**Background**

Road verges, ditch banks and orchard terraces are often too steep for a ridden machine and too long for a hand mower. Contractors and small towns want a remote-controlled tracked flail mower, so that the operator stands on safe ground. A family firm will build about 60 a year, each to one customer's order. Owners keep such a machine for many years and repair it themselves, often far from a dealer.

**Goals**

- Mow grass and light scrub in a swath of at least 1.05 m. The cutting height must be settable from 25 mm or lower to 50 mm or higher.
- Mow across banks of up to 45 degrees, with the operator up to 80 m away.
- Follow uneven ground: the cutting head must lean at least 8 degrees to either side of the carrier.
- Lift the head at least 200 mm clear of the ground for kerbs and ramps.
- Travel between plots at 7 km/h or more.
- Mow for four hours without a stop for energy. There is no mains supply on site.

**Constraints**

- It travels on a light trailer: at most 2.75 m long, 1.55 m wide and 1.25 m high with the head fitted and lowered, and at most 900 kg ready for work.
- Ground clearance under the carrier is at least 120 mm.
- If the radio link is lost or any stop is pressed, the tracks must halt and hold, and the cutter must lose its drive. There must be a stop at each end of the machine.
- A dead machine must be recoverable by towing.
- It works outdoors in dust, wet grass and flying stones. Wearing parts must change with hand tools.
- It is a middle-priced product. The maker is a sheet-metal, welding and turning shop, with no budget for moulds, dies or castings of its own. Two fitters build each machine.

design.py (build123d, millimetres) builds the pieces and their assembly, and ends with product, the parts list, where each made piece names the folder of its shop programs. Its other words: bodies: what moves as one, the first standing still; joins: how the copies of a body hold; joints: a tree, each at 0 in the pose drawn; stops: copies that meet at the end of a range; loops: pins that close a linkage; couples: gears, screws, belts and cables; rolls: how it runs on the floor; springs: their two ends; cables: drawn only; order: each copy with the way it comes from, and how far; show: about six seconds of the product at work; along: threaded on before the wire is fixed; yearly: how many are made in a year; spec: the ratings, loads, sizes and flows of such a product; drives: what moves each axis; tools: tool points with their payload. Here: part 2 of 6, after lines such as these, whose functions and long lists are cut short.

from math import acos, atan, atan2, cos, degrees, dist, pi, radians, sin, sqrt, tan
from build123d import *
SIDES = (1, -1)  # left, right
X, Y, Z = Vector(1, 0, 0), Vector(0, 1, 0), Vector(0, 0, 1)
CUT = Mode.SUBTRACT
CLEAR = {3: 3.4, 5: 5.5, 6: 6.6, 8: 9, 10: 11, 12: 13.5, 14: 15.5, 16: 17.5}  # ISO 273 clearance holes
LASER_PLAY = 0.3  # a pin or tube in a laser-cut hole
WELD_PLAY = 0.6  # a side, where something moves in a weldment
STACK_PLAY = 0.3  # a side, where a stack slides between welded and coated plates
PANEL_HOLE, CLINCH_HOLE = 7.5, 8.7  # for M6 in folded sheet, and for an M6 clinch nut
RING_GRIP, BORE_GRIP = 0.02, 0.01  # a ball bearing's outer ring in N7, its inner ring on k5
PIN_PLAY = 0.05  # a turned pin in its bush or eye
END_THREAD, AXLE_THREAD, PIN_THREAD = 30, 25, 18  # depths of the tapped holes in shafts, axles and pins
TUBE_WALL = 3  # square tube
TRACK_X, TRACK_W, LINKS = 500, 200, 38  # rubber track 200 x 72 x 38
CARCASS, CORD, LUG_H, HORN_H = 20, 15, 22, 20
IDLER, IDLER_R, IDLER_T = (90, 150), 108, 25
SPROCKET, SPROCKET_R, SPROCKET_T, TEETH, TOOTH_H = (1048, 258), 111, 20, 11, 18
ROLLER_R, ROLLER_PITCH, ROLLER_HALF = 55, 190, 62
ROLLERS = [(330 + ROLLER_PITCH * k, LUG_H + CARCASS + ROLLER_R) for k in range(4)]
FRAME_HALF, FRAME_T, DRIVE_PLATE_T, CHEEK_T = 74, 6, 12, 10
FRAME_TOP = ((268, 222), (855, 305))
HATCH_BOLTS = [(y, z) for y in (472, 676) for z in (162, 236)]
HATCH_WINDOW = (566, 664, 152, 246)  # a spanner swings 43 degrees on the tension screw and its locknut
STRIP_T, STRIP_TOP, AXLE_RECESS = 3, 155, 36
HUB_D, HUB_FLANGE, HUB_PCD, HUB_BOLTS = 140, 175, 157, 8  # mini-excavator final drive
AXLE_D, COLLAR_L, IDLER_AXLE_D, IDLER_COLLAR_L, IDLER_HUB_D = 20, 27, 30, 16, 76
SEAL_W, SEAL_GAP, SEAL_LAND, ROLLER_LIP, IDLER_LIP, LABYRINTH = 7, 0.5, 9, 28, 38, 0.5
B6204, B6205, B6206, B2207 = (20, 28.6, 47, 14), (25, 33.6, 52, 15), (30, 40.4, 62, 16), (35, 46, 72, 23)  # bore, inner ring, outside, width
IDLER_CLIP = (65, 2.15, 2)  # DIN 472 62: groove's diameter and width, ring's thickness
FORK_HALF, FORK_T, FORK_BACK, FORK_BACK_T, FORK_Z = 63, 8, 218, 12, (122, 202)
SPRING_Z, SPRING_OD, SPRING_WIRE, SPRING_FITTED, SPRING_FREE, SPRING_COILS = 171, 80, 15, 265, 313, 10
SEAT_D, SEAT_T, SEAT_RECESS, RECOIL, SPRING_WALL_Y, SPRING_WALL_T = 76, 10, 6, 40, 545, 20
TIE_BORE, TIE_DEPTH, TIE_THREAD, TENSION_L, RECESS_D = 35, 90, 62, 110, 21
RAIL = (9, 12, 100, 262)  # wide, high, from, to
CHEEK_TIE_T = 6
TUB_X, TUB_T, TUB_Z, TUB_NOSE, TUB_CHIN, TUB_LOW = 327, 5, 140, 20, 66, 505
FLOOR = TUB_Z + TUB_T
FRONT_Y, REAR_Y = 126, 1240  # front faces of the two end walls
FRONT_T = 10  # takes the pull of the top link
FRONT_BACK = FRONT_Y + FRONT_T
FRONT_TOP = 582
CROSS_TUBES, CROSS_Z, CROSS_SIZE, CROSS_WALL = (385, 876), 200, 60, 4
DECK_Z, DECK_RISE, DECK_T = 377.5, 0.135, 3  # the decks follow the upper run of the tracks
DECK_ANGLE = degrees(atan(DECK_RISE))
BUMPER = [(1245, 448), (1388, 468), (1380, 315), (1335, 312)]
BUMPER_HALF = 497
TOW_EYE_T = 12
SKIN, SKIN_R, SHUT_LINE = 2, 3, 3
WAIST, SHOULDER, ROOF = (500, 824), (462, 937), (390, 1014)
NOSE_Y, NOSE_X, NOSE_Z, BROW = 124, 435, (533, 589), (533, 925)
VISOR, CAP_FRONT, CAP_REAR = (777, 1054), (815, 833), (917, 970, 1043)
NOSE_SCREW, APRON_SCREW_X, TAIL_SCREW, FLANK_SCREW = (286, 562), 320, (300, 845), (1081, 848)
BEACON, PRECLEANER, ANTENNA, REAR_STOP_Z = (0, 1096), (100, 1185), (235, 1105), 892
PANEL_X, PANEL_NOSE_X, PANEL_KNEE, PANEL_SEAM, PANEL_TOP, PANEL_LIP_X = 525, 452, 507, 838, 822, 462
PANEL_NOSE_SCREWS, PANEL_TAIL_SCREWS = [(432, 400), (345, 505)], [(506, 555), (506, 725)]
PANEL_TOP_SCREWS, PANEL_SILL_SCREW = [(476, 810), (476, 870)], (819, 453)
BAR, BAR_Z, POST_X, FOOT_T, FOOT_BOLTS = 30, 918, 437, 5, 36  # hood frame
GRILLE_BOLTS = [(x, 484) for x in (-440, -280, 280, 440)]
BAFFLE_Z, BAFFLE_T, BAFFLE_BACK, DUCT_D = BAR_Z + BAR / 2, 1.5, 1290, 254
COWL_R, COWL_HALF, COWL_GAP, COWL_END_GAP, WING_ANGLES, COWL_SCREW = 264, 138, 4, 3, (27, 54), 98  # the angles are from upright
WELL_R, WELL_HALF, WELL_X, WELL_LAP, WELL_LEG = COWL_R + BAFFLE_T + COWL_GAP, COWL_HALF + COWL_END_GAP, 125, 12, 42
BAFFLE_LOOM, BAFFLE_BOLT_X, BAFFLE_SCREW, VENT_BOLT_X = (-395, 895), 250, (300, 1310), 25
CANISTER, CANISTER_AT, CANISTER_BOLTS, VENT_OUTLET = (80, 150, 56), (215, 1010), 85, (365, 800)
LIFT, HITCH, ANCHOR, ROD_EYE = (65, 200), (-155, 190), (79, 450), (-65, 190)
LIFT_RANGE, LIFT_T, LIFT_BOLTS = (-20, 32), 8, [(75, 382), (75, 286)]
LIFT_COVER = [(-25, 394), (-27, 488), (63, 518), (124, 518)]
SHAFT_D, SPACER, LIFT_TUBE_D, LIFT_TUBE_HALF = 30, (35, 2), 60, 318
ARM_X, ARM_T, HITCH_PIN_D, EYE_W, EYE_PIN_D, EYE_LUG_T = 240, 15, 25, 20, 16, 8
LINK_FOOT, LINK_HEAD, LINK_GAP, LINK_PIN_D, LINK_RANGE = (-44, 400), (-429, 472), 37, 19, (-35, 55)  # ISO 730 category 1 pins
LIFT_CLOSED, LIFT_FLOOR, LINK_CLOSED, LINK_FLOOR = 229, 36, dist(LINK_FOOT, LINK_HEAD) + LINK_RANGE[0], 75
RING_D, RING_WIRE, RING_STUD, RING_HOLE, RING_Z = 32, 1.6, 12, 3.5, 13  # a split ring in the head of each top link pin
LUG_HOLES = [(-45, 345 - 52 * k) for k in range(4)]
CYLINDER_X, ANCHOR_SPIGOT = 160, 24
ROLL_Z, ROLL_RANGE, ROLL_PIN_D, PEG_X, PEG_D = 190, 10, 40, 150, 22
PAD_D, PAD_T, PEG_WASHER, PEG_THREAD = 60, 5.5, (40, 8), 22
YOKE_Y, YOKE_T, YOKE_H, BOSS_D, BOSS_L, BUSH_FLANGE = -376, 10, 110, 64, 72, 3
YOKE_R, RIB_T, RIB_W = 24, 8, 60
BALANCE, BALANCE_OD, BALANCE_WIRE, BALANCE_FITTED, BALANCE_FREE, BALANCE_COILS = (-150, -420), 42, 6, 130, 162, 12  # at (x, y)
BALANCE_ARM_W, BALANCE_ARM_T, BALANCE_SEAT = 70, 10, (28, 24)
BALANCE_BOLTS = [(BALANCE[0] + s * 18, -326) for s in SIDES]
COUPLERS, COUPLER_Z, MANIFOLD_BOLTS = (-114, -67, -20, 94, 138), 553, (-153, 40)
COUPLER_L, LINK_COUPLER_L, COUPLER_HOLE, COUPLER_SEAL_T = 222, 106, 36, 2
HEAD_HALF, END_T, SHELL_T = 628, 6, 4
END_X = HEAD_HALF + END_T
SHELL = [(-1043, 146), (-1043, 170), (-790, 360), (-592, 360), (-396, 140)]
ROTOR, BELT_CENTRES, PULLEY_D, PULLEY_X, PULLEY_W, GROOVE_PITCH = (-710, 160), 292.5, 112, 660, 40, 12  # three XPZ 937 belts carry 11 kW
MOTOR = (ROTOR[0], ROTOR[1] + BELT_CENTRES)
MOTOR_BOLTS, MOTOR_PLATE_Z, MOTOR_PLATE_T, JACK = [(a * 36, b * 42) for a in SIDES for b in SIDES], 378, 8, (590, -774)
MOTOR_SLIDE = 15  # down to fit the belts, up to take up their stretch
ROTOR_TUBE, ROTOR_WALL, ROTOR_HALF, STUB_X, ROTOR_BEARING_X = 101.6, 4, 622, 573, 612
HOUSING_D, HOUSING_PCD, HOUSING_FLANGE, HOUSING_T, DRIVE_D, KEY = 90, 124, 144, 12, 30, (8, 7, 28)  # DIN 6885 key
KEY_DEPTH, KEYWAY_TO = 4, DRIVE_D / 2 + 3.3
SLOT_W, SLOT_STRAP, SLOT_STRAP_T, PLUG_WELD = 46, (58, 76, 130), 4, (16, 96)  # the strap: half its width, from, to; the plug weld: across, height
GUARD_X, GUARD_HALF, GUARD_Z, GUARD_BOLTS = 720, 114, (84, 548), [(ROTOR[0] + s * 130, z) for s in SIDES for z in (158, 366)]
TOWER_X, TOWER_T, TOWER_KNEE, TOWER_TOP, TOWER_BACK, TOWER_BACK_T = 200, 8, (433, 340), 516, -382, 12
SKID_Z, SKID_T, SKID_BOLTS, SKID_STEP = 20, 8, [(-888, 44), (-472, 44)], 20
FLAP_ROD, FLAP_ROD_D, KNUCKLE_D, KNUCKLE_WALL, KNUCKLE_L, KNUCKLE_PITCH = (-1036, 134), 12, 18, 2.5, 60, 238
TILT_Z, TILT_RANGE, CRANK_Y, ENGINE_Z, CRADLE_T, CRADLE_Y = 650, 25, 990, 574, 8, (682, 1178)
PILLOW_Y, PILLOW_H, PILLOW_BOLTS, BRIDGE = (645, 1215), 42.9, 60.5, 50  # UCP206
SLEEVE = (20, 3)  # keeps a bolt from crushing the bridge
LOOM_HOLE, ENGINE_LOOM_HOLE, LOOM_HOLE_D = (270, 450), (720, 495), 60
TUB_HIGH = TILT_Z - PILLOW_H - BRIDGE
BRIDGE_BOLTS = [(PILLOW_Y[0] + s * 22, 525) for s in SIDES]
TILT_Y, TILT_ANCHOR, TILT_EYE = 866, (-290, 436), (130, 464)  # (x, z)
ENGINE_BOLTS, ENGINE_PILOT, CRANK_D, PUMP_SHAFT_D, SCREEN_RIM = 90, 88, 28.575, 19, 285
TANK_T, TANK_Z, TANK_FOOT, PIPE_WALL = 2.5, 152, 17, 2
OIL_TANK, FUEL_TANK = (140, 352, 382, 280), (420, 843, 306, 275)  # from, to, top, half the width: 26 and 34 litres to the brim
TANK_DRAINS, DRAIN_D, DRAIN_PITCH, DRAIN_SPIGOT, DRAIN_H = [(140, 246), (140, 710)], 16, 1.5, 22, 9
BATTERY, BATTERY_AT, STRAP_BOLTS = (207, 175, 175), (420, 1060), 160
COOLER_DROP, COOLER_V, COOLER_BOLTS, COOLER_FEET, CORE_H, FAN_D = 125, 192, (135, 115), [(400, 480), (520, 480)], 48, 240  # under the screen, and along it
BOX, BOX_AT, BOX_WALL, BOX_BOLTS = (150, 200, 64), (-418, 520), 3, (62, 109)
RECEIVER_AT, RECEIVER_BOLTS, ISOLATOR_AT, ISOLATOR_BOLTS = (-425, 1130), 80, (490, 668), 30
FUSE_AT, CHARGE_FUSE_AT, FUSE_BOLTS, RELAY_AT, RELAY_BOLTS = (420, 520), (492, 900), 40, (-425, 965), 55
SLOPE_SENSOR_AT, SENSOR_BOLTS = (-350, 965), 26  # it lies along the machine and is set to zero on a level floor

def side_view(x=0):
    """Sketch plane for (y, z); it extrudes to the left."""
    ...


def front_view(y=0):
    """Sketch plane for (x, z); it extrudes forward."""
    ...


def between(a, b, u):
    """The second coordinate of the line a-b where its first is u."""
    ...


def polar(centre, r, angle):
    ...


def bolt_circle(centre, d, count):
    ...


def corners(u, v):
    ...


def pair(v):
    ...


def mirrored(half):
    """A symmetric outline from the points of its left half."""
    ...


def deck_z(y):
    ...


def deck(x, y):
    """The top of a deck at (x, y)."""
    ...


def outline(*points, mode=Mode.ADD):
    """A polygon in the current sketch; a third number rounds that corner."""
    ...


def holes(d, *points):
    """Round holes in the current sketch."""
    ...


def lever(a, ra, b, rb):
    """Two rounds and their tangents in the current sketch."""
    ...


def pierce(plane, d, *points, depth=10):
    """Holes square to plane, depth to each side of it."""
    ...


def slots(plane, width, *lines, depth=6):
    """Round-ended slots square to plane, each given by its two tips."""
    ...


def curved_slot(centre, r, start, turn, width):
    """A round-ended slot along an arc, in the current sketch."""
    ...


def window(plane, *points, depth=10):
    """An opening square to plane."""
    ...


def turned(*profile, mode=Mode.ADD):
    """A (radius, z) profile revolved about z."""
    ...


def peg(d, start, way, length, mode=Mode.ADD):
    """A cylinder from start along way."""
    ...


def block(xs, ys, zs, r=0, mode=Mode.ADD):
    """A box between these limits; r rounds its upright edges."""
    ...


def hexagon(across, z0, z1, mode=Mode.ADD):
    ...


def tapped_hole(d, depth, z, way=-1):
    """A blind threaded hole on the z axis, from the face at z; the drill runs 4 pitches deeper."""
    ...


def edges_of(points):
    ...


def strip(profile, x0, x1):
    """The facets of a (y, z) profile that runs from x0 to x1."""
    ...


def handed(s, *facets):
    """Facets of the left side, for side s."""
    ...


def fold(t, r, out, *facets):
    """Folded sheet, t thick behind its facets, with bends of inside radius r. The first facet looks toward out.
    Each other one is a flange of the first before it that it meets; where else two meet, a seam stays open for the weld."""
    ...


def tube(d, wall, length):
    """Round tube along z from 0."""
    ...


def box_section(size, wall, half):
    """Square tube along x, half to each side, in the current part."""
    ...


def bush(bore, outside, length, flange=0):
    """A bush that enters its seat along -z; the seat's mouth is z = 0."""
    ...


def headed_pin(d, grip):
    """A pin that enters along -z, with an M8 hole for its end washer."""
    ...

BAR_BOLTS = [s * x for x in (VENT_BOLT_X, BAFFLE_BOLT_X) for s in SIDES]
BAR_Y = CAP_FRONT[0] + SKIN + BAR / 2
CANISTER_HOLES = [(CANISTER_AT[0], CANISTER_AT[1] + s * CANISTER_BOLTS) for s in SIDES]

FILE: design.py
def make_air_baffle():
    """From the hood bar back and down to the grille's shelf."""
    top, foot, front, half = BAFFLE_Z + BAFFLE_T, PANEL_TOP + BAFFLE_T, CAP_FRONT[0] + SKIN + 1, SHOULDER[0] - 4
    with BuildPart() as p:
        fold(BAFFLE_T, 2, Z, *strip([(front, top), (BAFFLE_BACK, top)], -half, half), mirrored([(half, BAFFLE_BACK, top), (WAIST[0] - 6, BAFFLE_BACK, foot)]),
             *strip([(BAFFLE_BACK, foot), (BAFFLE_SCREW[1] + 14, foot)], -440, 440))
        roof = Plane.XY.offset(top)
        window(roof, *mirrored([(WELL_X, CRANK_Y - WELL_HALF, 3), (WELL_X, CRANK_Y + WELL_HALF, 3)]))
        pierce(roof, LOOM_HOLE_D, *mirrored([BAFFLE_LOOM]), PRECLEANER)
        pierce(roof, CLEAR[5], *CANISTER_HOLES)
        pierce(roof, CLEAR[6], *[(x, BAR_Y) for x in BAR_BOLTS])
        pierce(Plane.XY.offset(foot), PANEL_HOLE, *mirrored([BAFFLE_SCREW]))
    return p.part


def make_wing(r, half):
    """Rolled about the y axis, from upright toward +x."""
    with BuildPart() as p:
        with BuildSketch(Plane.YZ):
            outline(*mirrored([(half, r), (half, r + BAFFLE_T)]))
        revolve(axis=Axis.Y, revolution_arc=WING_ANGLES[1] - WING_ANGLES[0])
    return p.part


def make_cowl_wing():
    return make_wing(COWL_R, COWL_HALF)


def make_well_wing():
    return make_wing(WELL_R, WELL_HALF)


def make_well_end():
    """An arch about the tilt's axis, which hangs from the baffle and carries the wings' ends."""
    with BuildPart() as p:
        with BuildSketch(front_view()):
            outline(*mirrored([(WELL_X + 20, BAFFLE_Z - TILT_Z), polar((0, 0), WELL_R + 8, 90 - WELL_LEG), polar((0, 0), COWL_R / 2, 90 - WELL_LEG)]))
            Circle(COWL_R - WELL_LAP, mode=CUT)
        extrude(amount=BAFFLE_T)
    return p.part


def make_well_side():
    """From a wing's back up to the baffle."""
    with BuildPart() as p:
        block((WELL_X, WELL_X + BAFFLE_T), (-WELL_HALF, WELL_HALF), (sqrt((WELL_R + BAFFLE_T) ** 2 - WELL_X ** 2), BAFFLE_Z - TILT_Z))
    return p.part


COWL_SCREWS = corners(COWL_SCREW, COWL_SCREW)


def make_cowl_tray():
    """Lies on the blower housing, round the fan's screen; its two flanges are cut round the tilt's axis."""
    z = ENGINE_Z + SCREEN_RIM - TILT_Z
    half = sqrt(COWL_R ** 2 - (z + BAFFLE_T) ** 2) - 0.2
    flanges = [strip([(s * COWL_HALF, z), (s * COWL_HALF, COWL_R + 2)], 10 - half, half - 10)[0] for s in SIDES]
    with BuildPart() as p:
        fold(BAFFLE_T, 2, -Z, *strip([(-COWL_HALF, z), (COWL_HALF, z)], -half, half), *flanges)
        peg(2 * COWL_R, (0, -WELL_HALF, 0), Y, 2 * WELL_HALF, Mode.INTERSECT)
        pierce(Plane.XY.offset(z), DUCT_D + 1, (0, 0))
        pierce(Plane.XY.offset(z), CLEAR[6], *COWL_SCREWS)
    return p.part


# Chassis

def make_tub():
    wall = [(TUB_X, *q) for q in [(TUB_CHIN, TUB_Z), (REAR_Y, TUB_Z), (REAR_Y, TUB_HIGH), (595, TUB_HIGH), (555, TUB_LOW), (70, TUB_LOW), (TUB_NOSE, 488), (TUB_NOSE, TUB_Z + 30)]]
    with BuildPart() as p:
        fold(TUB_T, 8, -Z, *strip([(TUB_CHIN, TUB_Z), (REAR_Y, TUB_Z)], -TUB_X, TUB_X), wall, *handed(-1, wall))
        with BuildSketch(side_view()):
            with Locations(*[(y, CROSS_Z) for y in CROSS_TUBES]):
                RectangleRounded(CROSS_SIZE + LASER_PLAY, CROSS_SIZE + LASER_PLAY, 8)
        extrude(amount=TUB_X, both=True, mode=CUT)
        pierce(side_view(-TUB_X), LOOM_HOLE_D, ENGINE_LOOM_HOLE)
        for d, points in [(180, [SPROCKET]), (SHAFT_D + WELD_PLAY, [LIFT]), (SHAFT_D + 4, [ANCHOR]), (CLEAR[14], LIFT_BOLTS), (CLEAR[10], BRIDGE_BOLTS), (CLEAR[8], COOLER_FEET), (LOOM_HOLE_D, [LOOM_HOLE])]:
            pierce(side_view(), d, *points, depth=TUB_X)
        pierce(Plane.XY.offset(TUB_Z), CLEAR[8], *TANK_BOLTS)
        pierce(Plane.XY.offset(TUB_Z), 40, *TANK_DRAINS)
        slots(Plane.XY.offset(TUB_Z), 20, *[((x, 930), (x, 1200)) for x in (-120, -60, 0, 60, 120)])  # let cooling air and dirt out
    return p.part


TANK_BOLTS = [(s * (half + TANK_FOOT), y) for y0, y1, _, half in (OIL_TANK, FUEL_TANK) for y in (y0 + 35, y1 - 35) for s in SIDES]


def make_front_wall():
    inside = TUB_X - TUB_T
    with BuildPart() as p:
        with BuildSketch(front_view()):
            outline(*mirrored([(inside - 9, FLOOR), (inside, FLOOR + 9), (inside, TUB_LOW), (TUB_X + LASER_PLAY, TUB_LOW), (TUB_X + LASER_PLAY, DECK_Z - 4), (PANEL_NOSE_X - 2, DECK_Z - 4, 3), (PANEL_NOSE_X - 2, NOSE_Z[0] - 4, 3), (NOSE_X + 6, NOSE_Z[0] - 1), (NOSE_X - 8, FRONT_TOP, 5)]))
            holes(COUPLER_HOLE, *[(x, COUPLER_Z) for x in COUPLERS])  # the couplers pass the wall and seal on the manifold
            holes(CLEAR[8], *[(x, COUPLER_Z) for x in MANIFOLD_BOLTS])
            holes(PANEL_HOLE, *mirrored(PANEL_NOSE_SCREWS))
            holes(6, *mirrored([NOSE_SCREW]))
            holes(56, *mirrored([(CYLINDER_X, 415)]))  # lift cylinder hoses
        extrude(amount=-FRONT_T)
    return p.part


def make_rear_wall():
    with BuildPart() as p:
        with BuildSketch(front_view()):
            outline(*mirrored([(TUB_X, TUB_Z, 12), (TUB_X, 425, 10), (PANEL_X - 5, 425, 5), (PANEL_X - 5, 530, 5)]))
            holes(CLEAR[8], *GRILLE_BOLTS)
        extrude(amount=-TUB_T)
    return p.part


def make_tow_eye():
    """In line with the tub's wall, for recovery and lashing."""
    y = REAR_Y + TUB_T
    with BuildPart() as p:
        with BuildSketch(side_view()):
            outline((y, 155), (y + 75, 180, 28), (y + 75, 250, 28), (y, 275))
            holes(32, (y + 40, 215))
        extrude(amount=TOW_EYE_T)
    return p.part


def deck_holes(s):
    """(diameter, x, y, offsets along the deck) of what is screwed to a deck."""
    foot = (CLEAR[8], s * POST_X, BAR_Y, pair(FOOT_BOLTS))
    if s > 0:
        return [foot, (CLEAR[8], *BATTERY_AT, pair(STRAP_BOLTS)), (CLEAR[5], *ISOLATOR_AT, pair(ISOLATOR_BOLTS)), *[(CLEAR[5], *at, pair(FUSE_BOLTS)) for at in (FUSE_AT, CHARGE_FUSE_AT)],
                (CLEAR[12], *VENT_OUTLET, [(0, 0)])]
    return [foot, (CLEAR[5], *BOX_AT, corners(*BOX_BOLTS)), (CLEAR[5], *RECEIVER_AT, pair(RECEIVER_BOLTS)), (CLEAR[5], *RELAY_AT, pair(RELAY_BOLTS)),
            (CLEAR[5], *SLOPE_SENSOR_AT, pair(SENSOR_BOLTS))]


def make_deck(s):
    on = lambda x, y, drop=0: (x, y, deck_z(y) - drop)
    y0, edge, knee = FRONT_BACK + 0.05, PANEL_X - SKIN, PANEL_KNEE + 10
    end = REAR_Y - DECK_T * sin(radians(DECK_ANGLE))
    with BuildPart() as p:
        fold(DECK_T, 3, Z, *handed(s, [on(TUB_X, y0), on(PANEL_NOSE_X - 7, y0), on(edge, knee + 12), on(edge, end), on(TUB_X, end)],
             [on(edge, knee + 20), on(edge, end - 4), on(edge, end - 4, 27), on(edge, knee + 20, 27)]))
        pierce(side_view(s * edge), CLINCH_HOLE, PANEL_SILL_SCREW, depth=4)
        for d, x, y, offsets in deck_holes(s):
            pierce(deck(x, y), d, *offsets)
    return p.part


def make_cross_tube():
    with BuildPart() as p:
        box_section(CROSS_SIZE, CROSS_WALL, TRACK_X - FRAME_HALF - DRIVE_PLATE_T)
    return p.part


def make_bumper():
    with BuildPart() as p:
        fold(3, 3, Z, *strip([(BUMPER[0][0] + 0.1, BUMPER[0][1]), *BUMPER[1:]], -BUMPER_HALF, BUMPER_HALF))
    return p.part


def make_bumper_end():
    (y, z), peak, chin, lip = BUMPER
    with BuildPart() as p:
        with BuildSketch(side_view()):
            outline((y, z), (*peak, 6), (*chin, 6), (*lip, 4), (1300, 400, 20), (y, 426))
        extrude(amount=3)
    return p.part


def make_bridge():
    """Carries a pillow block of the engine's cradle."""
    with BuildPart() as p:
        box_section(BRIDGE, TUBE_WALL, TUB_X)
        pierce(Plane.XY, SLEEVE[0] + LASER_PLAY, *mirrored([(PILLOW_BOLTS, 0)]), depth=BRIDGE)
    return p.part


def make_bridge_sleeve():
    return tube(*SLEEVE, BRIDGE)


def make_bridge_foot():
    """The front bridge unbolts, so that the fuel tank can come out."""
    y, top = PILLOW_Y[0], TUB_HIGH + BRIDGE + 5
    with BuildPart() as p:
        with BuildSketch(side_view()):
            outline((y - 38, 508, 6), (y + 38, 508, 6), (y + 32, top, 6), (y - 32, top, 6))
            holes(CLEAR[10], *BRIDGE_BOLTS)
            holes(10, (y, TUB_HIGH + BRIDGE / 2))
        extrude(amount=TUB_T)
    return p.part


def make_tilt_anchor():
    wall, z = TUB_T - TUB_X, TILT_ANCHOR[1]
    with BuildPart() as p:
        with BuildSketch(front_view()):
            outline((wall, z - 40), (TILT_ANCHOR[0] + 21, z - 16, 16), (TILT_ANCHOR[0] + 21, z + 16, 16), (wall, z + 40))
            holes(EYE_PIN_D + LASER_PLAY, TILT_ANCHOR)
        extrude(amount=-EYE_LUG_T)
    return p.part


# Track frames and running gear

TRACK_WHEELS = [(IDLER, IDLER_R), (ROLLERS[-1], ROLLER_R), (SPROCKET, SPROCKET_R)]
TRACK_NORMALS = [degrees(atan2(b[1] - a[1], b[0] - a[0]) - acos((ra - rb) / dist(a, b))) for (a, ra), (b, rb) in edges_of(TRACK_WHEELS)]


def track_runs():
    """Round the loop from the last roller's foot: (length along the cords, wheel, next wheel or the same, first normal, turn)."""
    runs = []
    for k in (1, 2, 0):
        wheel, ahead, normal = TRACK_WHEELS[k], TRACK_WHEELS[(k + 1) % 3], TRACK_NORMALS[k]
        turn = (normal - TRACK_NORMALS[k - 1]) % 360
        runs += [(radians(turn) * (wheel[1] + CORD), wheel, wheel, normal - turn, turn), (dist(polar(*wheel, normal), polar(*ahead, normal)), wheel, ahead, normal, 0)]
    return runs


TRACK_RUNS = track_runs()
TRACK_LOOP = sum(run[0] for run in TRACK_RUNS)
LINK_PITCH = TRACK_LOOP / LINKS
FIRST_TOOTH = TRACK_RUNS[0][0] + TRACK_RUNS[1][0]  # where the track runs onto the sprocket


def track_point(run, height):
    """(y, z) at run along the loop, height over the track's inner face."""
    run %= TRACK_LOOP
    for length, wheel, ahead, normal, turn in TRACK_RUNS:
        if run <= length + 1e-9:
            a, b = [polar(centre, r + height, normal + turn * run / length) for centre, r in (wheel, ahead)]
            return tuple(u + (v - u) * run / length for u, v in zip(a, b))
        run -= length


def track_band(height, mode=Mode.ADD):
    with BuildSketch(mode=Mode.PRIVATE) as shape:
        with BuildLine():
            for _, wheel, ahead, normal, turn in TRACK_RUNS:
                if turn:
                    ThreePointArc(*[polar(wheel[0], wheel[1] + height, normal + turn * k / 2) for k in range(3)])
                else:
                    Line(*[polar(centre, r + height, normal) for centre, r in (wheel, ahead)])
        make_face()
    add(shape.sketch, mode=mode)


def make_track():
    def bar(*sections):
        """Ruled through sections (x, run, half its foot, half its top, foot's height, top's height)."""
        return Solid.make_loft([Wire.make_polygon([(x, *track_point(run + e, h)) for e, h in ((-foot, low), (foot, low), (top, high), (-top, high))]) for x, run, foot, top, low, high in sections], True)

    links, edge, sunk = [FIRST_TOOTH + k * LINK_PITCH for k in range(LINKS)], TRACK_W / 2, CARCASS - 4
    with BuildPart() as p:
        with BuildSketch(side_view()):
            track_band(CARCASS)
            track_band(0, CUT)
        extrude(amount=edge, both=True)
        # Chevron lugs, staggered by half a pitch, hooked at the middle and bevelled at the edge; guide horns inside; a pocket for each sprocket tooth
        lug = [(2, 14, 16, 9, LUG_H), (18, -8, 15, 7, LUG_H), (edge - 12, -34, 17, 7, LUG_H), (edge - 2, -38, 17, 14, 4)]
        add([bar(*[(s * x, run + 18 * s + ahead, foot, top, sunk, CARCASS + h) for x, ahead, foot, top, h in lug]) for run in links for s in SIDES])
        add([bar(*[(s * x, run + LINK_PITCH / 2, 15, 7, 3, -HORN_H) for x in (14.5, 33)]) for run in links for s in SIDES])
        add([bar(*[(x, run, 23, 12, -4, TOOTH_H + 0.8) for x in (-12, 12)]) for run in links], mode=CUT)
    return p.part


def make_sprocket():
    with BuildPart() as p:
        with BuildSketch():
            Circle(SPROCKET_R)
            with PolarLocations(0, TEETH, TRACK_NORMALS[1]):
                Polygon((SPROCKET_R - 6, -17), (SPROCKET_R + TOOTH_H, -6), (SPROCKET_R + TOOTH_H, 6), (SPROCKET_R - 6, 17), align=None)
            holes(HUB_D + 0.2, (0, 0))
            holes(CLEAR[10], *bolt_circle((0, 0), HUB_PCD, HUB_BOLTS))
        extrude(amount=SPROCKET_T)
    return p.part


def make_track_motor():
    """From the inner face of the frame's drive plate, along +z outward."""
    r, R, face = HUB_D / 2, HUB_FLANGE / 2, DRIVE_PLATE_T
    with BuildPart() as p:
        turned((0, -62), (56, -62), (62, -56), (62, 0), (r, 0), (r, face), (R, face), (R, face + 18), (45, face + 18), (45, face + 70), (0, face + 70))
        block((-45, 45), (-30, 30), (-78, -62), 8)
        pierce(Plane.XY.offset(face + 9), 10, *bolt_circle((0, 0), HUB_PCD, HUB_BOLTS), depth=9)
    return p.part


HUB_SEAT = DRIVE_PLATE_T + FRAME_HALF - SPROCKET_T / 2


def make_track_hub():
    r, R, start, end = HUB_D / 2, HUB_FLANGE / 2, DRIVE_PLATE_T + 18.2, DRIVE_PLATE_T + FRAME_HALF + 88
    with BuildPart() as p:
        turned((45.05, start), (r, start), (r, HUB_SEAT - 16), (R, HUB_SEAT - 16), (R, HUB_SEAT), (r, HUB_SEAT), (r, end - 2), (r - 2, end), (r - 9, end), (r - 9, end - 3), (0, end - 3), (0, start + 54), (45.05, start + 54))
        pierce(Plane.XY.offset(HUB_SEAT - 8), 10, *bolt_circle((0, 0), HUB_PCD, HUB_BOLTS), depth=8)
        pierce(Plane.XY.offset(end - 3), 12, (0, 0), (-38, -15), depth=2)  # oil plugs
    return p.part


def make_frame_plate():
    front, rear, low, high = HATCH_WINDOW
    with BuildPart() as p:
        with BuildSketch(side_view()):
            outline((304, 60, 5), (940, 64, 15), (975, 123, 12), (925, 190, 70), (911, 310, 8), (855, 326, 20), (268, 227, 5))
            outline((front, low, 10), (rear, low, 10), (rear, high, 10), (front, high, 10), mode=CUT)
            holes(CLEAR[12], *ROLLERS)
            holes(6, *HATCH_BOLTS)
        extrude(amount=FRAME_T)
    return p.part


def make_drive_plate():
    """The frame's inner plate, which carries the track motor."""
    with BuildPart() as p:
        with BuildSketch(side_view()):
            outline((304, 60, 5), (940, 64, 15), polar(SPROCKET, 100, -57), polar(SPROCKET, 100, 97), (855, 326), (268, 227, 5))
            with Locations(SPROCKET):
                Circle(100)
            holes(HUB_D + LASER_PLAY, SPROCKET)
            holes(CLEAR[10], *bolt_circle(SPROCKET, HUB_PCD, HUB_BOLTS))
            holes(CLEAR[12], *ROLLERS)
        extrude(amount=DRIVE_PLATE_T)
    return p.part


def make_frame_top():
    with BuildPart() as p:
        with BuildSketch():
            outline(*mirrored([(FRAME_HALF, 32), (FRAME_HALF, dist(*FRAME_TOP))]))
        extrude(amount=-TUB_T)
    return p.part


def make_frame_doubler():
    with BuildPart() as p:
        with BuildSketch(side_view()):
            outline((795, 68, 5), (937, 68, 12), (969, 123, 10), (942, 158, 8), (785, 155, 5))
            holes(AXLE_RECESS, ROLLERS[-1])
        extrude(amount=TUB_T)
    return p.part


def make_frame_strip():
    """Along the rollers, from the idler's cheek to the doubler; the hatch lies in its notch."""
    with BuildPart() as p:
        with BuildSketch(side_view()):
            outline((307, 63, 4), (792, 66, 4), (782, STRIP_TOP, 4), (698, STRIP_TOP, 3), (698, 143, 6), (452, 143, 6), (451, STRIP_TOP, 3), (287, STRIP_TOP, 4))
            holes(AXLE_RECESS, *ROLLERS[:-1])
        extrude(amount=STRIP_T)
    return p.part


def make_frame_hatch():
    with BuildPart() as p:
        with BuildSketch(side_view()):
            outline((455, 146, 6), (695, 146, 6), (695, 252, 6), (448, 252, 6))
            holes(PANEL_HOLE, *HATCH_BOLTS)
        extrude(amount=3)
    return p.part


def make_idler_cheek():
    with BuildPart() as p:
        with BuildSketch(side_view()):
            outline((125, 62, 12), (305, 60), (305, 76), (296, 76, 4), (296, 228, 3), (115, 216, 15), (90, 186, 15), (93, 90, 20))
        extrude(amount=CHEEK_T)
    return p.part


def make_guide_rail():
    with BuildPart() as p:
        block((0, RAIL[0]), RAIL[2:], (0, RAIL[1]))
    return p.part


def make_cheek_tie():
    """One over the rails and one under them make a box of the two cheeks; the idler runs in the slot."""
    half, rear = FRAME_HALF - CHEEK_T, RAIL[3] + 10
    with BuildPart() as p:
        with BuildSketch():
            outline(*mirrored([(half, rear), (half, 120), (20, 120, 6), (20, 236, 12)]))
        extrude(amount=CHEEK_TIE_T)
    return p.part


def make_spring_wall():
    with BuildPart() as p:
        with BuildSketch(front_view()):
            outline(*mirrored([(FRAME_HALF, 245), (FRAME_HALF, 152), (34, 152, 4), (30, 135, 4)]))  # clear of the second roller's flanges
            holes(20, (0, SPRING_Z))
        extrude(amount=-SPRING_WALL_T)
    return p.part


def bearing_bore(size, half, seat):
    """Two seats for a bearing and its seal, from the ends at half down to seat, and the way between them."""
    r = (size[2] - RING_GRIP) / 2
    end = [(size[2] / 2 - 4.5, seat), (r, seat), (r, half - 1), (r + 1, half)]
    return [(u, -z) for u, z in reversed(end)] + end


AXLE_HALF, IDLER_HALF = FRAME_HALF - STACK_PLAY, FORK_HALF - FORK_T - STACK_PLAY  # the axle bolts draw the frame's plates in
ROLLER_SEAT, IDLER_SEAT, IDLER_HUB_HALF = AXLE_HALF - COLLAR_L - B6204[3], IDLER_HALF - IDLER_COLLAR_L - B6206[3], 53


def make_track_roller():
    wheel = [(ROLLER_R - 2, ROLLER_HALF), (ROLLER_R, ROLLER_HALF - 2), (ROLLER_R, 38), (30, 38)]
    with BuildPart() as p:
        turned(*bearing_bore(B6204, ROLLER_HALF, ROLLER_SEAT), *wheel, *[(r, -z) for r, z in reversed(wheel)])
    return p.part


def make_roller_axle():
    r = (AXLE_D + BORE_GRIP) / 2
    end = [(12.5, ROLLER_SEAT), (r, ROLLER_SEAT), (r, AXLE_HALF - 1), (r - 1, AXLE_HALF), (0, AXLE_HALF)]
    with BuildPart() as p:
        turned(*[(u, -z) for u, z in reversed(end)], *end)
        for s in SIDES:
            tapped_hole(12, AXLE_THREAD, s * AXLE_HALF, -s)
    return p.part


def sealing_collar(size, lip, length):
    """Hangs from z = 0 and clamps the inner ring; the seal's lip runs on its land."""
    r, land, R, c = size[0] / 2 + 0.1, lip / 2, size[2] / 2 - LABYRINTH, 0.5
    with BuildPart() as p:
        turned((r + c, -length), (land - 1, -length), (land, 1 - length), (land, SEAL_LAND - length), (R, SEAL_LAND - length), (R, -c), (R - c, 0), (r + c, 0), (r, -c), (r, c - length))
    return p.part


def make_axle_collar():
    return sealing_collar(B6204, ROLLER_LIP, COLLAR_L)


def make_idler_collar():
    return sealing_collar(B6206, IDLER_LIP, IDLER_COLLAR_L)


def make_idler_disc():
    with BuildPart() as p:
        with BuildSketch():
            Circle(IDLER_R)
            holes(IDLER_HUB_D + LASER_PLAY, (0, 0))
            holes(34, *bolt_circle((0, 0), 146, 6))
        extrude(amount=IDLER_T)
    return p.part


def make_idler_hub(stock=0):
    """Once the disc is welded on, it is bored to size in one pass for both bearings, which stop against two circlips."""
    r, R, half, (groove, width, _) = (B6206[2] - RING_GRIP) / 2, IDLER_HUB_D / 2, IDLER_HUB_HALF, IDLER_CLIP
    with BuildPart() as p:
        end = [(r - stock, half - 1 - stock), (r + 1, half), (R - 1, half), (R, half - 1)]
        turned(*end, *[(u, -z) for u, z in reversed(end)])
        for s in SIDES:
            peg(groove, (0, 0, s * IDLER_SEAT), Z * -s, width, CUT)
    return p.part


def make_idler_axle(stock=0):
    """A push fit in the fork, shut in by the frame's cheeks; stock is what the lathe leaves for grinding."""
    r, c = (IDLER_AXLE_D + BORE_GRIP) / 2 + stock, 1 + stock
    with BuildPart() as p:
        turned((0, -FORK_HALF), (r - c, -FORK_HALF), (r, c - FORK_HALF), (r, FORK_HALF - c), (r - c, FORK_HALF), (0, FORK_HALF))
    return p.part


def make_idler_spacer():
    return bush(IDLER_AXLE_D + 0.2, IDLER_LIP, 2 * IDLER_SEAT)


def make_fork_arm():
    (low, high), (y, z) = FORK_Z, IDLER
    with BuildPart() as p:
        with BuildSketch(side_view()):
            outline((FORK_BACK, low), (FORK_BACK, high), (102, high, 10), (y - 28, z + 14, 10), (y - 28, z - 14, 10), (y - 14, low, 10))
            holes(IDLER_AXLE_D, IDLER)
        extrude(amount=FORK_T)
    return p.part


def make_fork_back():
    with BuildPart() as p:
        with BuildSketch(front_view(FORK_BACK)):
            outline(*mirrored([(FORK_HALF - FORK_T, z) for z in FORK_Z]))
            holes(TIE_BORE + 1, (0, SPRING_Z))
        extrude(amount=FORK_BACK_T)
    return p.part


SEAT_L = SEAT_T + (SPRING_FITTED - RECOIL) / 2


def spring_spigot():
    """A flange on z = 0, and a spigot that guides the spring and meets its fellow at the end of the recoil."""
    r, R = SPRING_OD / 2 - SPRING_WIRE - 2, SEAT_D / 2
    turned((0, 0), (R - 1, 0), (R, 1), (R, SEAT_T), (r, SEAT_T), (r, SEAT_L - 3), (r - 3, SEAT_L), (0, SEAT_L))


def make_spring_guide():
    """On the fork. The tie bolt's head holds it by the floor of its bore."""
    with BuildPart() as p:
        spring_spigot()
        peg(TIE_BORE, (0, 0, 0), Z, TIE_DEPTH, CUT)
        peg(CLEAR[16], (0, 0, 0), Z, SEAT_L, CUT)
    return p.part


def make_spring_seat():
    """Takes the tie bolt, which draws the spring to its length; the tension screw's tip turns in the recess."""
    with BuildPart() as p:
        spring_spigot()
        peg(RECESS_D, (0, 0, 0), Z, SEAT_RECESS, CUT)
        tapped_hole(16, TIE_THREAD, SEAT_L)
    return p.part


def make_track_spring():
    """Drawn as the room that its coils take"""
    return tube(SPRING_OD, SPRING_WIRE, SPRING_FITTED)


# Lift and hitch

def make_lift_side():
    with BuildPart() as p:
        with BuildSketch(side_view()):
            outline(LIFT_COVER[0], (*LIFT_COVER[1], 10), (*LIFT_COVER[2], 10), LIFT_COVER[3], (LIFT_COVER[3][0], 152, 6), (5, 152, 6), (-5, 356, 10))
            holes(SHAFT_D + WELD_PLAY, LIFT, ANCHOR)
            holes(CLEAR[14], *LIFT_BOLTS)
        extrude(amount=LIFT_T)
    return p.part


COVER_W = TUB_X - LINK_GAP - LIFT_T - 0.5


def make_lift_cover():
    with BuildPart() as p:
        fold(4, 6, -Y, *strip(LIFT_COVER, 0, COVER_W))
    return p.part


def make_top_link_lug():
    with BuildPart() as p:
        with BuildSketch(side_view()):
            outline((FRONT_Y, 320), (FRONT_Y, 524), (-70, 524, 40), (-70, 165, 22), (-20, 165, 22), (-20, 320, 30))
            holes(LINK_PIN_D + LASER_PLAY, LINK_FOOT, (LINK_FOOT[0] - 3, 482))
            holes(13, *LUG_HOLES)
            holes(ANCHOR_SPIGOT + LASER_PLAY, ANCHOR)
        extrude(amount=LIFT_T)
    return p.part


LIFT_BUSH_D, LIFT_BUSH_L, HITCH_BUSH_D, ROLL_BUSH_D = 42, 35, 32, 48
BUSH_GRIP = 0.08  # twice the turning tolerance; the bore closes by as much


def make_lift_tube():
    r, seat = LIFT_BUSH_D / 2, LIFT_TUBE_HALF - LIFT_BUSH_L - 2
    end = [(20, seat), (r, seat), (r, LIFT_TUBE_HALF - 1), (r + 1, LIFT_TUBE_HALF), (LIFT_TUBE_D / 2, LIFT_TUBE_HALF)]
    with BuildPart() as p:
        turned(*[(u, -z) for u, z in reversed(end)], *end)
        peg(6, (0, 0, 0), X, LIFT_TUBE_D, CUT)  # grease nipple
    return p.part


def make_lift_bush():
    return bush(SHAFT_D + 0.1 + BUSH_GRIP, LIFT_BUSH_D + BUSH_GRIP, LIFT_BUSH_L, 56)  # runs on bright bar


def make_hitch_bush():
    return bush(HITCH_PIN_D + BUSH_GRIP, HITCH_BUSH_D + BUSH_GRIP, ARM_T)  # greased with its pin


def make_roll_bush():
    return bush(ROLL_PIN_D + BUSH_GRIP, ROLL_BUSH_D + BUSH_GRIP, 30, 58)


def make_lift_arm():
    with BuildPart() as p:
        with BuildSketch(side_view()):
            lever(LIFT, 46, HITCH, 34)
            holes(LIFT_TUBE_D + LASER_PLAY, LIFT)
            holes(HITCH_BUSH_D, HITCH)
        extrude(amount=ARM_T)
    return p.part


def make_lift_lever():
    with BuildPart() as p:
        with BuildSketch(side_view()):
            lever(LIFT, 44, ROD_EYE, 18)
            holes(LIFT_TUBE_D + LASER_PLAY, LIFT)
            holes(EYE_PIN_D + LASER_PLAY, ROD_EYE)
        extrude(amount=EYE_LUG_T)
    return p.part


SHAFT_HALF = TUB_X + LIFT_T + WELD_PLAY  # the end washers are drawn onto the shaft, not onto the side plates


def make_cross_shaft():
    r = SHAFT_D / 2
    with BuildPart() as p:
        turned((0, -SHAFT_HALF), (r - 2, -SHAFT_HALF), (r, 2 - SHAFT_HALF), (r, SHAFT_HALF - 2), (r - 2, SHAFT_HALF), (0, SHAFT_HALF))
        for s in SIDES:
            tapped_hole(12, END_THREAD, s * SHAFT_HALF, -s)
    return p.part


LUG_FACE = LINK_GAP + LIFT_T


def make_anchor_pin():
    """Along +z outward from the top link lug, onto which its bolt draws it; the lift side is bolted on where its other end stands."""
    r, spigot, tip, end = SHAFT_D / 2, ANCHOR_SPIGOT / 2, 0.5 - LIFT_T, SHAFT_HALF - LUG_FACE
    with BuildPart() as p:
        turned((0, tip), (spigot - 1, tip), (spigot, tip + 1), (spigot, 0), (r - 1, 0), (r, 1), (r, end - 2), (r - 2, end), (0, end))
        tapped_hole(12, END_THREAD, tip, 1)
        tapped_hole(12, END_THREAD, end)
    return p.part


SPACER_GAP = 0.5  # at each end


def make_anchor_spacer():
    return tube(*SPACER, TUB_X - TUB_T - CYLINDER_X - EYE_W / 2 - 2 * SPACER_GAP)


def make_anchor_collar():
    return tube(*SPACER, CYLINDER_X - EYE_W / 2 - LUG_FACE - 2 * SPACER_GAP)


def make_end_washer(outside, d, t=4):
    return tube(outside, (outside - CLEAR[d]) / 2, t)


EYE_FORK = EYE_W + 2 + 2 * EYE_LUG_T

HITCH_GRIP = ARM_T + 1 + YOKE_T
YOKE_HALF = ARM_X + HITCH_GRIP


def make_cylinder_pin():
    return headed_pin(EYE_PIN_D, EYE_FORK)


def make_hitch_pin():
    return headed_pin(HITCH_PIN_D, HITCH_GRIP)


def make_top_link_pin():
    with BuildPart() as p:
        add(headed_pin(LINK_PIN_D, 2 * LUG_FACE))
        turned((0, 0), (RING_STUD / 2, 0), (RING_STUD / 2, RING_Z + 4), (RING_STUD / 2 - 1, RING_Z + 5), (0, RING_Z + 5))
        pierce(side_view(), RING_HOLE, (0, RING_Z))
    return p.part


def make_pin_ring():
    """Its two turns are drawn as one"""
    with BuildPart() as p:
        Torus((RING_D - RING_WIRE) / 2, RING_WIRE / 2)
    return p.part


def make_yoke():
    low, high = ROLL_Z - YOKE_H / 2, ROLL_Z + YOKE_H / 2
    y, z = HITCH
    arm = [(YOKE_HALF, *q) for q in [(YOKE_Y, low), (YOKE_Y, high), (YOKE_Y + 70, high), (y + 20, z + 34), (y + 36, z + 14), (y + 36, z - 14), (y + 20, z - 34), (YOKE_Y + 70, low)]]
    play = degrees(0.25 / PEG_X)
    with BuildPart() as p:
        fold(YOKE_T, YOKE_R, -Y, *strip([(YOKE_Y, low), (YOKE_Y, high)], -YOKE_HALF, YOKE_HALF), arm, *handed(-1, arm))
        pierce(side_view(), HITCH_PIN_D + LASER_PLAY, HITCH, depth=YOKE_HALF)
        with BuildSketch(front_view(YOKE_Y)):
            with Locations((0, ROLL_Z)):
                Circle((BOSS_D + LASER_PLAY) / 2)
            for way in (0, 180):  # the ends of these slots stop the roll
                curved_slot((0, ROLL_Z), PEG_X, way - ROLL_RANGE + play, 2 * (ROLL_RANGE - play), PEG_D + 0.6)
        extrude(amount=-YOKE_T, mode=CUT)
    return p.part


def make_yoke_rib():
    """Two of them make a channel of the yoke."""
    x, y = YOKE_HALF - YOKE_T, YOKE_Y + YOKE_T
    with BuildPart() as p:
        with BuildSketch():
            outline(*mirrored([(x, y + RIB_W), (x, y, YOKE_R)]))
            holes(CLEAR[10], *BALANCE_BOLTS)
        extrude(amount=RIB_T)
    return p.part


def make_yoke_boss(stock=0):
    """It is welded in with stock in its bore, which is then bored to size in one pass for both bushes."""
    r, R, c = ROLL_BUSH_D / 2, BOSS_D / 2, 0.5
    with BuildPart() as p:
        turned((r + c, -BOSS_L), (R - c, -BOSS_L), (R, c - BOSS_L), (R, -c), (R - c, 0), (r + c, 0), (r - stock, -c - stock), (r - stock, c + stock - BOSS_L))
        peg(6, (0, 0, -BOSS_L / 2), X, BOSS_D, CUT)  # grease nipple, between the bushes
    return p.part


BOSS_Y = TOWER_BACK + 0.5 + BUSH_FLANGE
ROLL_PIN_L = TOWER_BACK_T + 1 + 2 * BUSH_FLANGE + BOSS_L


def make_roll_pin():
    r = (ROLL_PIN_D - PIN_PLAY) / 2
    with BuildPart() as p:
        turned((0, 8), (24, 8), (25, 7), (25, 0), (r, 0), (r, 1 - ROLL_PIN_L), (r - 1, -ROLL_PIN_L), (0, -ROLL_PIN_L))
        tapped_hole(12, END_THREAD, -ROLL_PIN_L, 1)
    return p.part


PEG_L = YOKE_Y + YOKE_T + WELD_PLAY - TOWER_BACK + TOWER_BACK_T


def make_roll_peg():
    """A knock on one end of the head goes into the yoke through the pad on that side and this peg's washer on the other, past the roll pin."""
    r = PEG_D / 2
    with BuildPart() as p:
        turned((0, 8), (r + 3, 8), (r + 4, 7), (r + 4, 0), (r, 0), (r, 1 - PEG_L), (r - 1, -PEG_L), (0, -PEG_L))
        tapped_hole(12, PEG_THREAD, -PEG_L, 1)
    return p.part


def make_thrust_pad():
    return bush(PEG_D + 0.4, PAD_D, PAD_T)


def make_peg_washer():
    return make_end_washer(PEG_WASHER[0], 12, PEG_WASHER[1])


BALANCE_Z = ROLL_Z + YOKE_H / 2


def make_balance_arm():
    """From the yoke's upper rib over the balance spring."""
    (x, y), web, top = BALANCE, YOKE_Y + 4, BALANCE_Z + BALANCE_FITTED
    profile = [(YOKE_Y + YOKE_T + RIB_W, BALANCE_Z), (web, BALANCE_Z), (web, top), (y - 26, top)]
    with BuildPart() as p:
        fold(BALANCE_ARM_T, 14, -Z, *strip(profile, x - BALANCE_ARM_W / 2, x + BALANCE_ARM_W / 2))
        pierce(Plane.XY.offset(BALANCE_Z), CLEAR[10], *BALANCE_BOLTS, depth=BALANCE_ARM_T)
        pierce(Plane.XY.offset(top), BALANCE_SEAT[0] + LASER_PLAY, BALANCE, depth=BALANCE_ARM_T)
    return p.part


def make_balance_seat():
    with BuildPart() as p:
        peg(BALANCE_SEAT[0], (0, 0, 0), Z, BALANCE_SEAT[1])
    return p.part


def make_balance_spring():
    """Drawn as the room that its coils take"""
    return tube(BALANCE_OD, BALANCE_WIRE, BALANCE_FITTED)


def make_barrel(outside, rod, eye, floor, length):
    """A cylinder's body along +z from its eye, which lies along x."""
    with BuildPart() as p:
        peg(round(eye) + 16, (-EYE_W / 2, 0, 0), X, EYE_W)
        block((-EYE_W / 2, EYE_W / 2), (-11, 11), (0, 26))
        turned((0, 24), (outside / 2 - 4, 24), (outside / 2, 28), (outside / 2, length - 2), (outside / 2 - 2, length), (0, length))
        peg(rod + 0.1, (0, 0, floor), Z, length, CUT)
        pierce(side_view(), eye, (0, 0), depth=EYE_W)
    return p.part


def make_rod(d, length):
    """A cylinder's rod along +z from its eye."""
    with BuildPart() as p:
        peg(30, (-EYE_W / 2, 0, 0), X, EYE_W)
        peg(d, (0, 0, 0), Z, length)
        pierce(side_view(), EYE_PIN_D, (0, 0), depth=EYE_W)
    return p.part


BALL_D, LINK_PORTS = 36, (100, 250)
LINK_ELBOWS, LINK_TAIL = [Vector(0, -94, z) for z in (214, 190)], Vector(30, -31, -34)  # under the valve, and on to where its two hoses begin


def ball_eye():
    peg(54, (-EYE_W / 2, 0, 0), X, EYE_W)
    Sphere(BALL_D / 2 + 0.05, rotation=(0, 90, 0), mode=CUT)


def make_top_link_barrel():
    with BuildPart() as p:
        turned((0, 22), (10, 22), (10, 58), (21, 62), (25, 68), (25, 272), (23, 275), (12.55, 275), (12.55, LINK_FLOOR), (0, LINK_FLOOR))
        for z in LINK_PORTS:
            peg(20, (0, -20, z), -Y, 10)
        ball_eye()
    return p.part


def make_top_link_valve():
    """The load-holding valve under the barrel, with its banjos, pipe and hose tails."""
    with BuildPart() as p:
        block((-14, 14), (-64, -32), (150, 225), 3)
        peg(12, (0, -44, LINK_PORTS[0]), Z, LINK_PORTS[1] - LINK_PORTS[0])
        for z in LINK_PORTS:
            peg(24, (0, -30, z), -Y, 26)
            peg(19, (0, -56, z), -Y, 8)
        for elbow in LINK_ELBOWS:
            peg(12, elbow, Y, 32)
            peg(12, elbow, LINK_TAIL, 30)
            peg(19, elbow + LINK_TAIL, -LINK_TAIL, 34)
            with Locations(elbow):
                Sphere(7)
    return p.part


def make_top_link_rod():
    length = LINK_CLOSED - LINK_FLOOR
    with BuildPart() as p:
        turned((0, 22), (10, 22), (10, 34), (12.5, 37), (12.5, length), (0, length))
        ball_eye()
    return p.part


def make_top_link_ball():
    with BuildPart() as p:
        Sphere(BALL_D / 2, rotation=(0, 90, 0))
        peg(24, (WELD_PLAY - LINK_GAP, 0, 0), X, 2 * (LINK_GAP - WELD_PLAY))
        pierce(side_view(), LINK_PIN_D, (0, 0), depth=LINK_GAP)
    return p.part


def make_coupler(length, d):
    """A quick coupler with its adaptor and hose ferrule; d is its sleeve. The M22 thread points to -z."""
    steps = [(0.65, 0.1, 0.25), (0.85, 0.26, 0.44), (1, 0.45, 0.62), (0.6, 0.63, 0.67), (0.85, 0.68, 0.74), (0.55, 0.75, 0.78), (0.78, 0.79, 1)]  # of d, and of the length
    with BuildPart() as p:
        turned((0, -16), (11, -16), (11, 1), *[(across * d / 2, along * length) for across, *ends in steps for along in ends], (0, length))
        hexagon(27, 0, 22)
    return p.part


def make_coupler_seal():
    return tube(30, 3.65, COUPLER_SEAL_T)


# Flail head

def shell_z(y):
    """The shell's rear slope."""
    return between(*SHELL[3:], y)


def make_shell():
    with BuildPart() as p:
        fold(SHELL_T, 6, -Y, *strip(SHELL, -HEAD_HALF, HEAD_HALF))
    return p.part


def make_end_plate(s):
    top = [(-508, 262, 30), (-602, 570, 45), (-786, 570, 30), (-930, 267, 30)] if s > 0 else [(-590, 364, 12), (-791, 364, 12)]
    with BuildPart() as p:
        with BuildSketch(side_view()):
            outline((-925, SKID_Z, 20), (-452, SKID_Z, 25), (-385, 135, 8), *top, (-1050, 172, 12), (-1054, 59, 80))
            holes(HOUSING_D + LASER_PLAY, ROTOR)
            with Locations((ROTOR[0], ROTOR[1] / 2)):  # the rotor's stubs come up here
                Rectangle(SLOT_W, ROTOR[1], mode=CUT)
            holes(CLEAR[10], *bolt_circle(ROTOR, HOUSING_PCD, 4))
            holes(CLEAR[12], *SKID_BOLTS)
            holes(FLAP_ROD_D + LASER_PLAY, FLAP_ROD)
            holes(11, (-1000, 136))
            if s > 0:
                holes(6, *GUARD_BOLTS)
                with Locations(MOTOR):
                    SlotCenterToCenter(2 * MOTOR_SLIDE, 42, rotation=90, mode=CUT)
                    with Locations(*MOTOR_BOLTS):
                        SlotCenterToCenter(2 * MOTOR_SLIDE, CLEAR[8], rotation=90, mode=CUT)
        extrude(amount=END_T)
    return p.part


def make_slot_cover():
    """Fills an end plate's slot flush, from the skid up to the bearing housing, once the rotor is in."""
    half = SLOT_W / 2 - STACK_PLAY
    with BuildPart() as p:
        with BuildSketch(side_view()):
            outline(*[(ROTOR[0] + u, *q) for u, *q in mirrored([(half, SKID_Z + STACK_PLAY, 2), (half, ROTOR[1])])])
            holes(HOUSING_D + 2 * WELD_PLAY, ROTOR)
        extrude(amount=END_T)
    return p.part


def make_slot_strap():
    """Plug welded to the cover, and clamped inside the end plate by the housing's two lower bolts; it ends above the skid plate."""
    half, low, high = SLOT_STRAP
    with BuildPart() as p:
        with BuildSketch(side_view()):
            outline(*[(ROTOR[0] + u, *q) for u, *q in mirrored([(half, low, 6), (half, high, 6)])])
            holes(HOUSING_D + 2 * WELD_PLAY, ROTOR)
            holes(CLEAR[10], *bolt_circle(ROTOR, HOUSING_PCD, 4)[2:])
            holes(PLUG_WELD[0], (ROTOR[0], PLUG_WELD[1]))
        extrude(amount=SLOT_STRAP_T)
    return p.part


def make_tower_side(s):
    x, (high, low) = LINK_GAP + TOWER_T, TOWER_KNEE
    leg = lambda u, y: (u, y, between((x, high), (TOWER_X, low), u))
    ear = [(-534, high), (-447, high), (-394, 446), (-390, TOWER_TOP), (-500, TOWER_TOP)]
    skirt = [(-555, low), (-466, low), (TOWER_BACK, ROLL_Z + YOKE_H / 2), (TOWER_BACK, SHELL[4][1]), SHELL[4], (-555, shell_z(-555))]
    with BuildPart() as p:
        fold(TOWER_T, 12, Z, *handed(s, [leg(x, -534), leg(150, -590), leg(TOWER_X, -555), leg(TOWER_X, -466), leg(x, -447)], [(x, *q) for q in ear], [(TOWER_X, *q) for q in skirt]))
        for corner, r in zip(ear[2:], (14, 32, 8)):
            fillet(p.edges().filter_by(Axis.X).sort_by_distance((s * (x - TOWER_T / 2), *corner))[0], r)
        pierce(side_view(s * x), LINK_PIN_D + LASER_PLAY, LINK_HEAD)
    return p.part


def make_tower_front():
    top, knee, foot = [(-462, TOWER_TOP - 2), (-498, TOWER_TOP - 2)], (-531, TOWER_KNEE[0]), (-592, SHELL[3][1] + 2.6)
    with BuildPart() as p:
        fold(4, 6, Z, *strip([*top, knee], -LINK_GAP, LINK_GAP), mirrored([(LINK_GAP - 2, *knee), (LINK_GAP - 2, between(knee[::-1], foot[::-1], 424), 424), (136, *foot)]))
    return p.part


def make_tower_back():
    with BuildPart() as p:
        with BuildSketch(front_view()):
            outline(*mirrored([(TOWER_X - TOWER_T, SHELL[4][1], 3), (TOWER_X - TOWER_T, ROLL_Z + YOKE_H / 2, 3)]))
            holes(ROLL_PIN_D + LASER_PLAY, (0, ROLL_Z))
            holes(PEG_D + LASER_PLAY, *mirrored([(PEG_X, ROLL_Z)]))
        extrude(amount=TOWER_BACK_T)
    return p.part


def make_tower_shelf():
    """Braces the tower's back against the shell."""
    low = ROLL_Z + YOKE_H / 2 - TOWER_T
    with BuildPart() as p:
        block((TOWER_T - TOWER_X, TOWER_X - TOWER_T), (between(SHELL[3][::-1], SHELL[4][::-1], low), TOWER_BACK - TOWER_BACK_T), (low, low + TOWER_T))
        pierce(Plane.XY.offset(low), BALANCE_SEAT[0] + LASER_PLAY, BALANCE)
    return p.part


def make_guard():
    y, (low, high) = ROTOR[0], GUARD_Z
    face = [(y + u, z) for u, z in mirrored([(58, low), (GUARD_HALF, low + 52), (GUARD_HALF, high - 72), (56, high)])]
    walls = [[(GUARD_X, *a), (GUARD_X, *b), (END_X, *b), (END_X, *a)] for a, b in edges_of(face)]
    feet = [[(END_X + SKIN, y + s * u, z) for u, z in [(GUARD_HALF, 142), (GUARD_HALF + 28, 142), (GUARD_HALF + 28, 384), (GUARD_HALF, 384)]] for s in SIDES]
    for wall in walls:
        wall[2:] = [(END_X + SKIN, *q[1:]) for q in wall[2:]]
    with BuildPart() as p:
        fold(SKIN, SKIN_R, X, [(GUARD_X, *q) for q in face], *walls, *feet)
        pierce(side_view(END_X), PANEL_HOLE, *GUARD_BOLTS)
        with BuildSketch(side_view(GUARD_X)):  # a round vent over each pulley
            for centre in (ROTOR, MOTOR):
                for r in (35, 50, 65):
                    gap = degrees(7 / r)
                    for k in range(4):
                        curved_slot(centre, r, 90 * k + gap, 90 - 2 * gap, 5)
        extrude(amount=-SKIN, mode=CUT)
    return p.part


def make_rotor_tube():
    return tube(ROTOR_TUBE, ROTOR_WALL, 2 * ROTOR_HALF)


STUB_SEAT, STUB_SHOULDER = ROTOR_BEARING_X - STUB_X, PULLEY_X - STUB_X
STUB_END = STUB_SHOULDER + PULLEY_W - 1  # the end washer clamps pulley, sleeve and inner ring
CLIP_Z = STUB_SEAT + B2207[3]


def key_seat(z):
    """A DIN 6885 seat along z, round z, on the +x side of a drive end."""
    with BuildSketch(Plane(origin=(DRIVE_D / 2 - KEY_DEPTH, 0, z), x_dir=Z, z_dir=X), mode=Mode.PRIVATE) as shape:
        SlotOverall(KEY[2], KEY[0])
    return shape.sketch
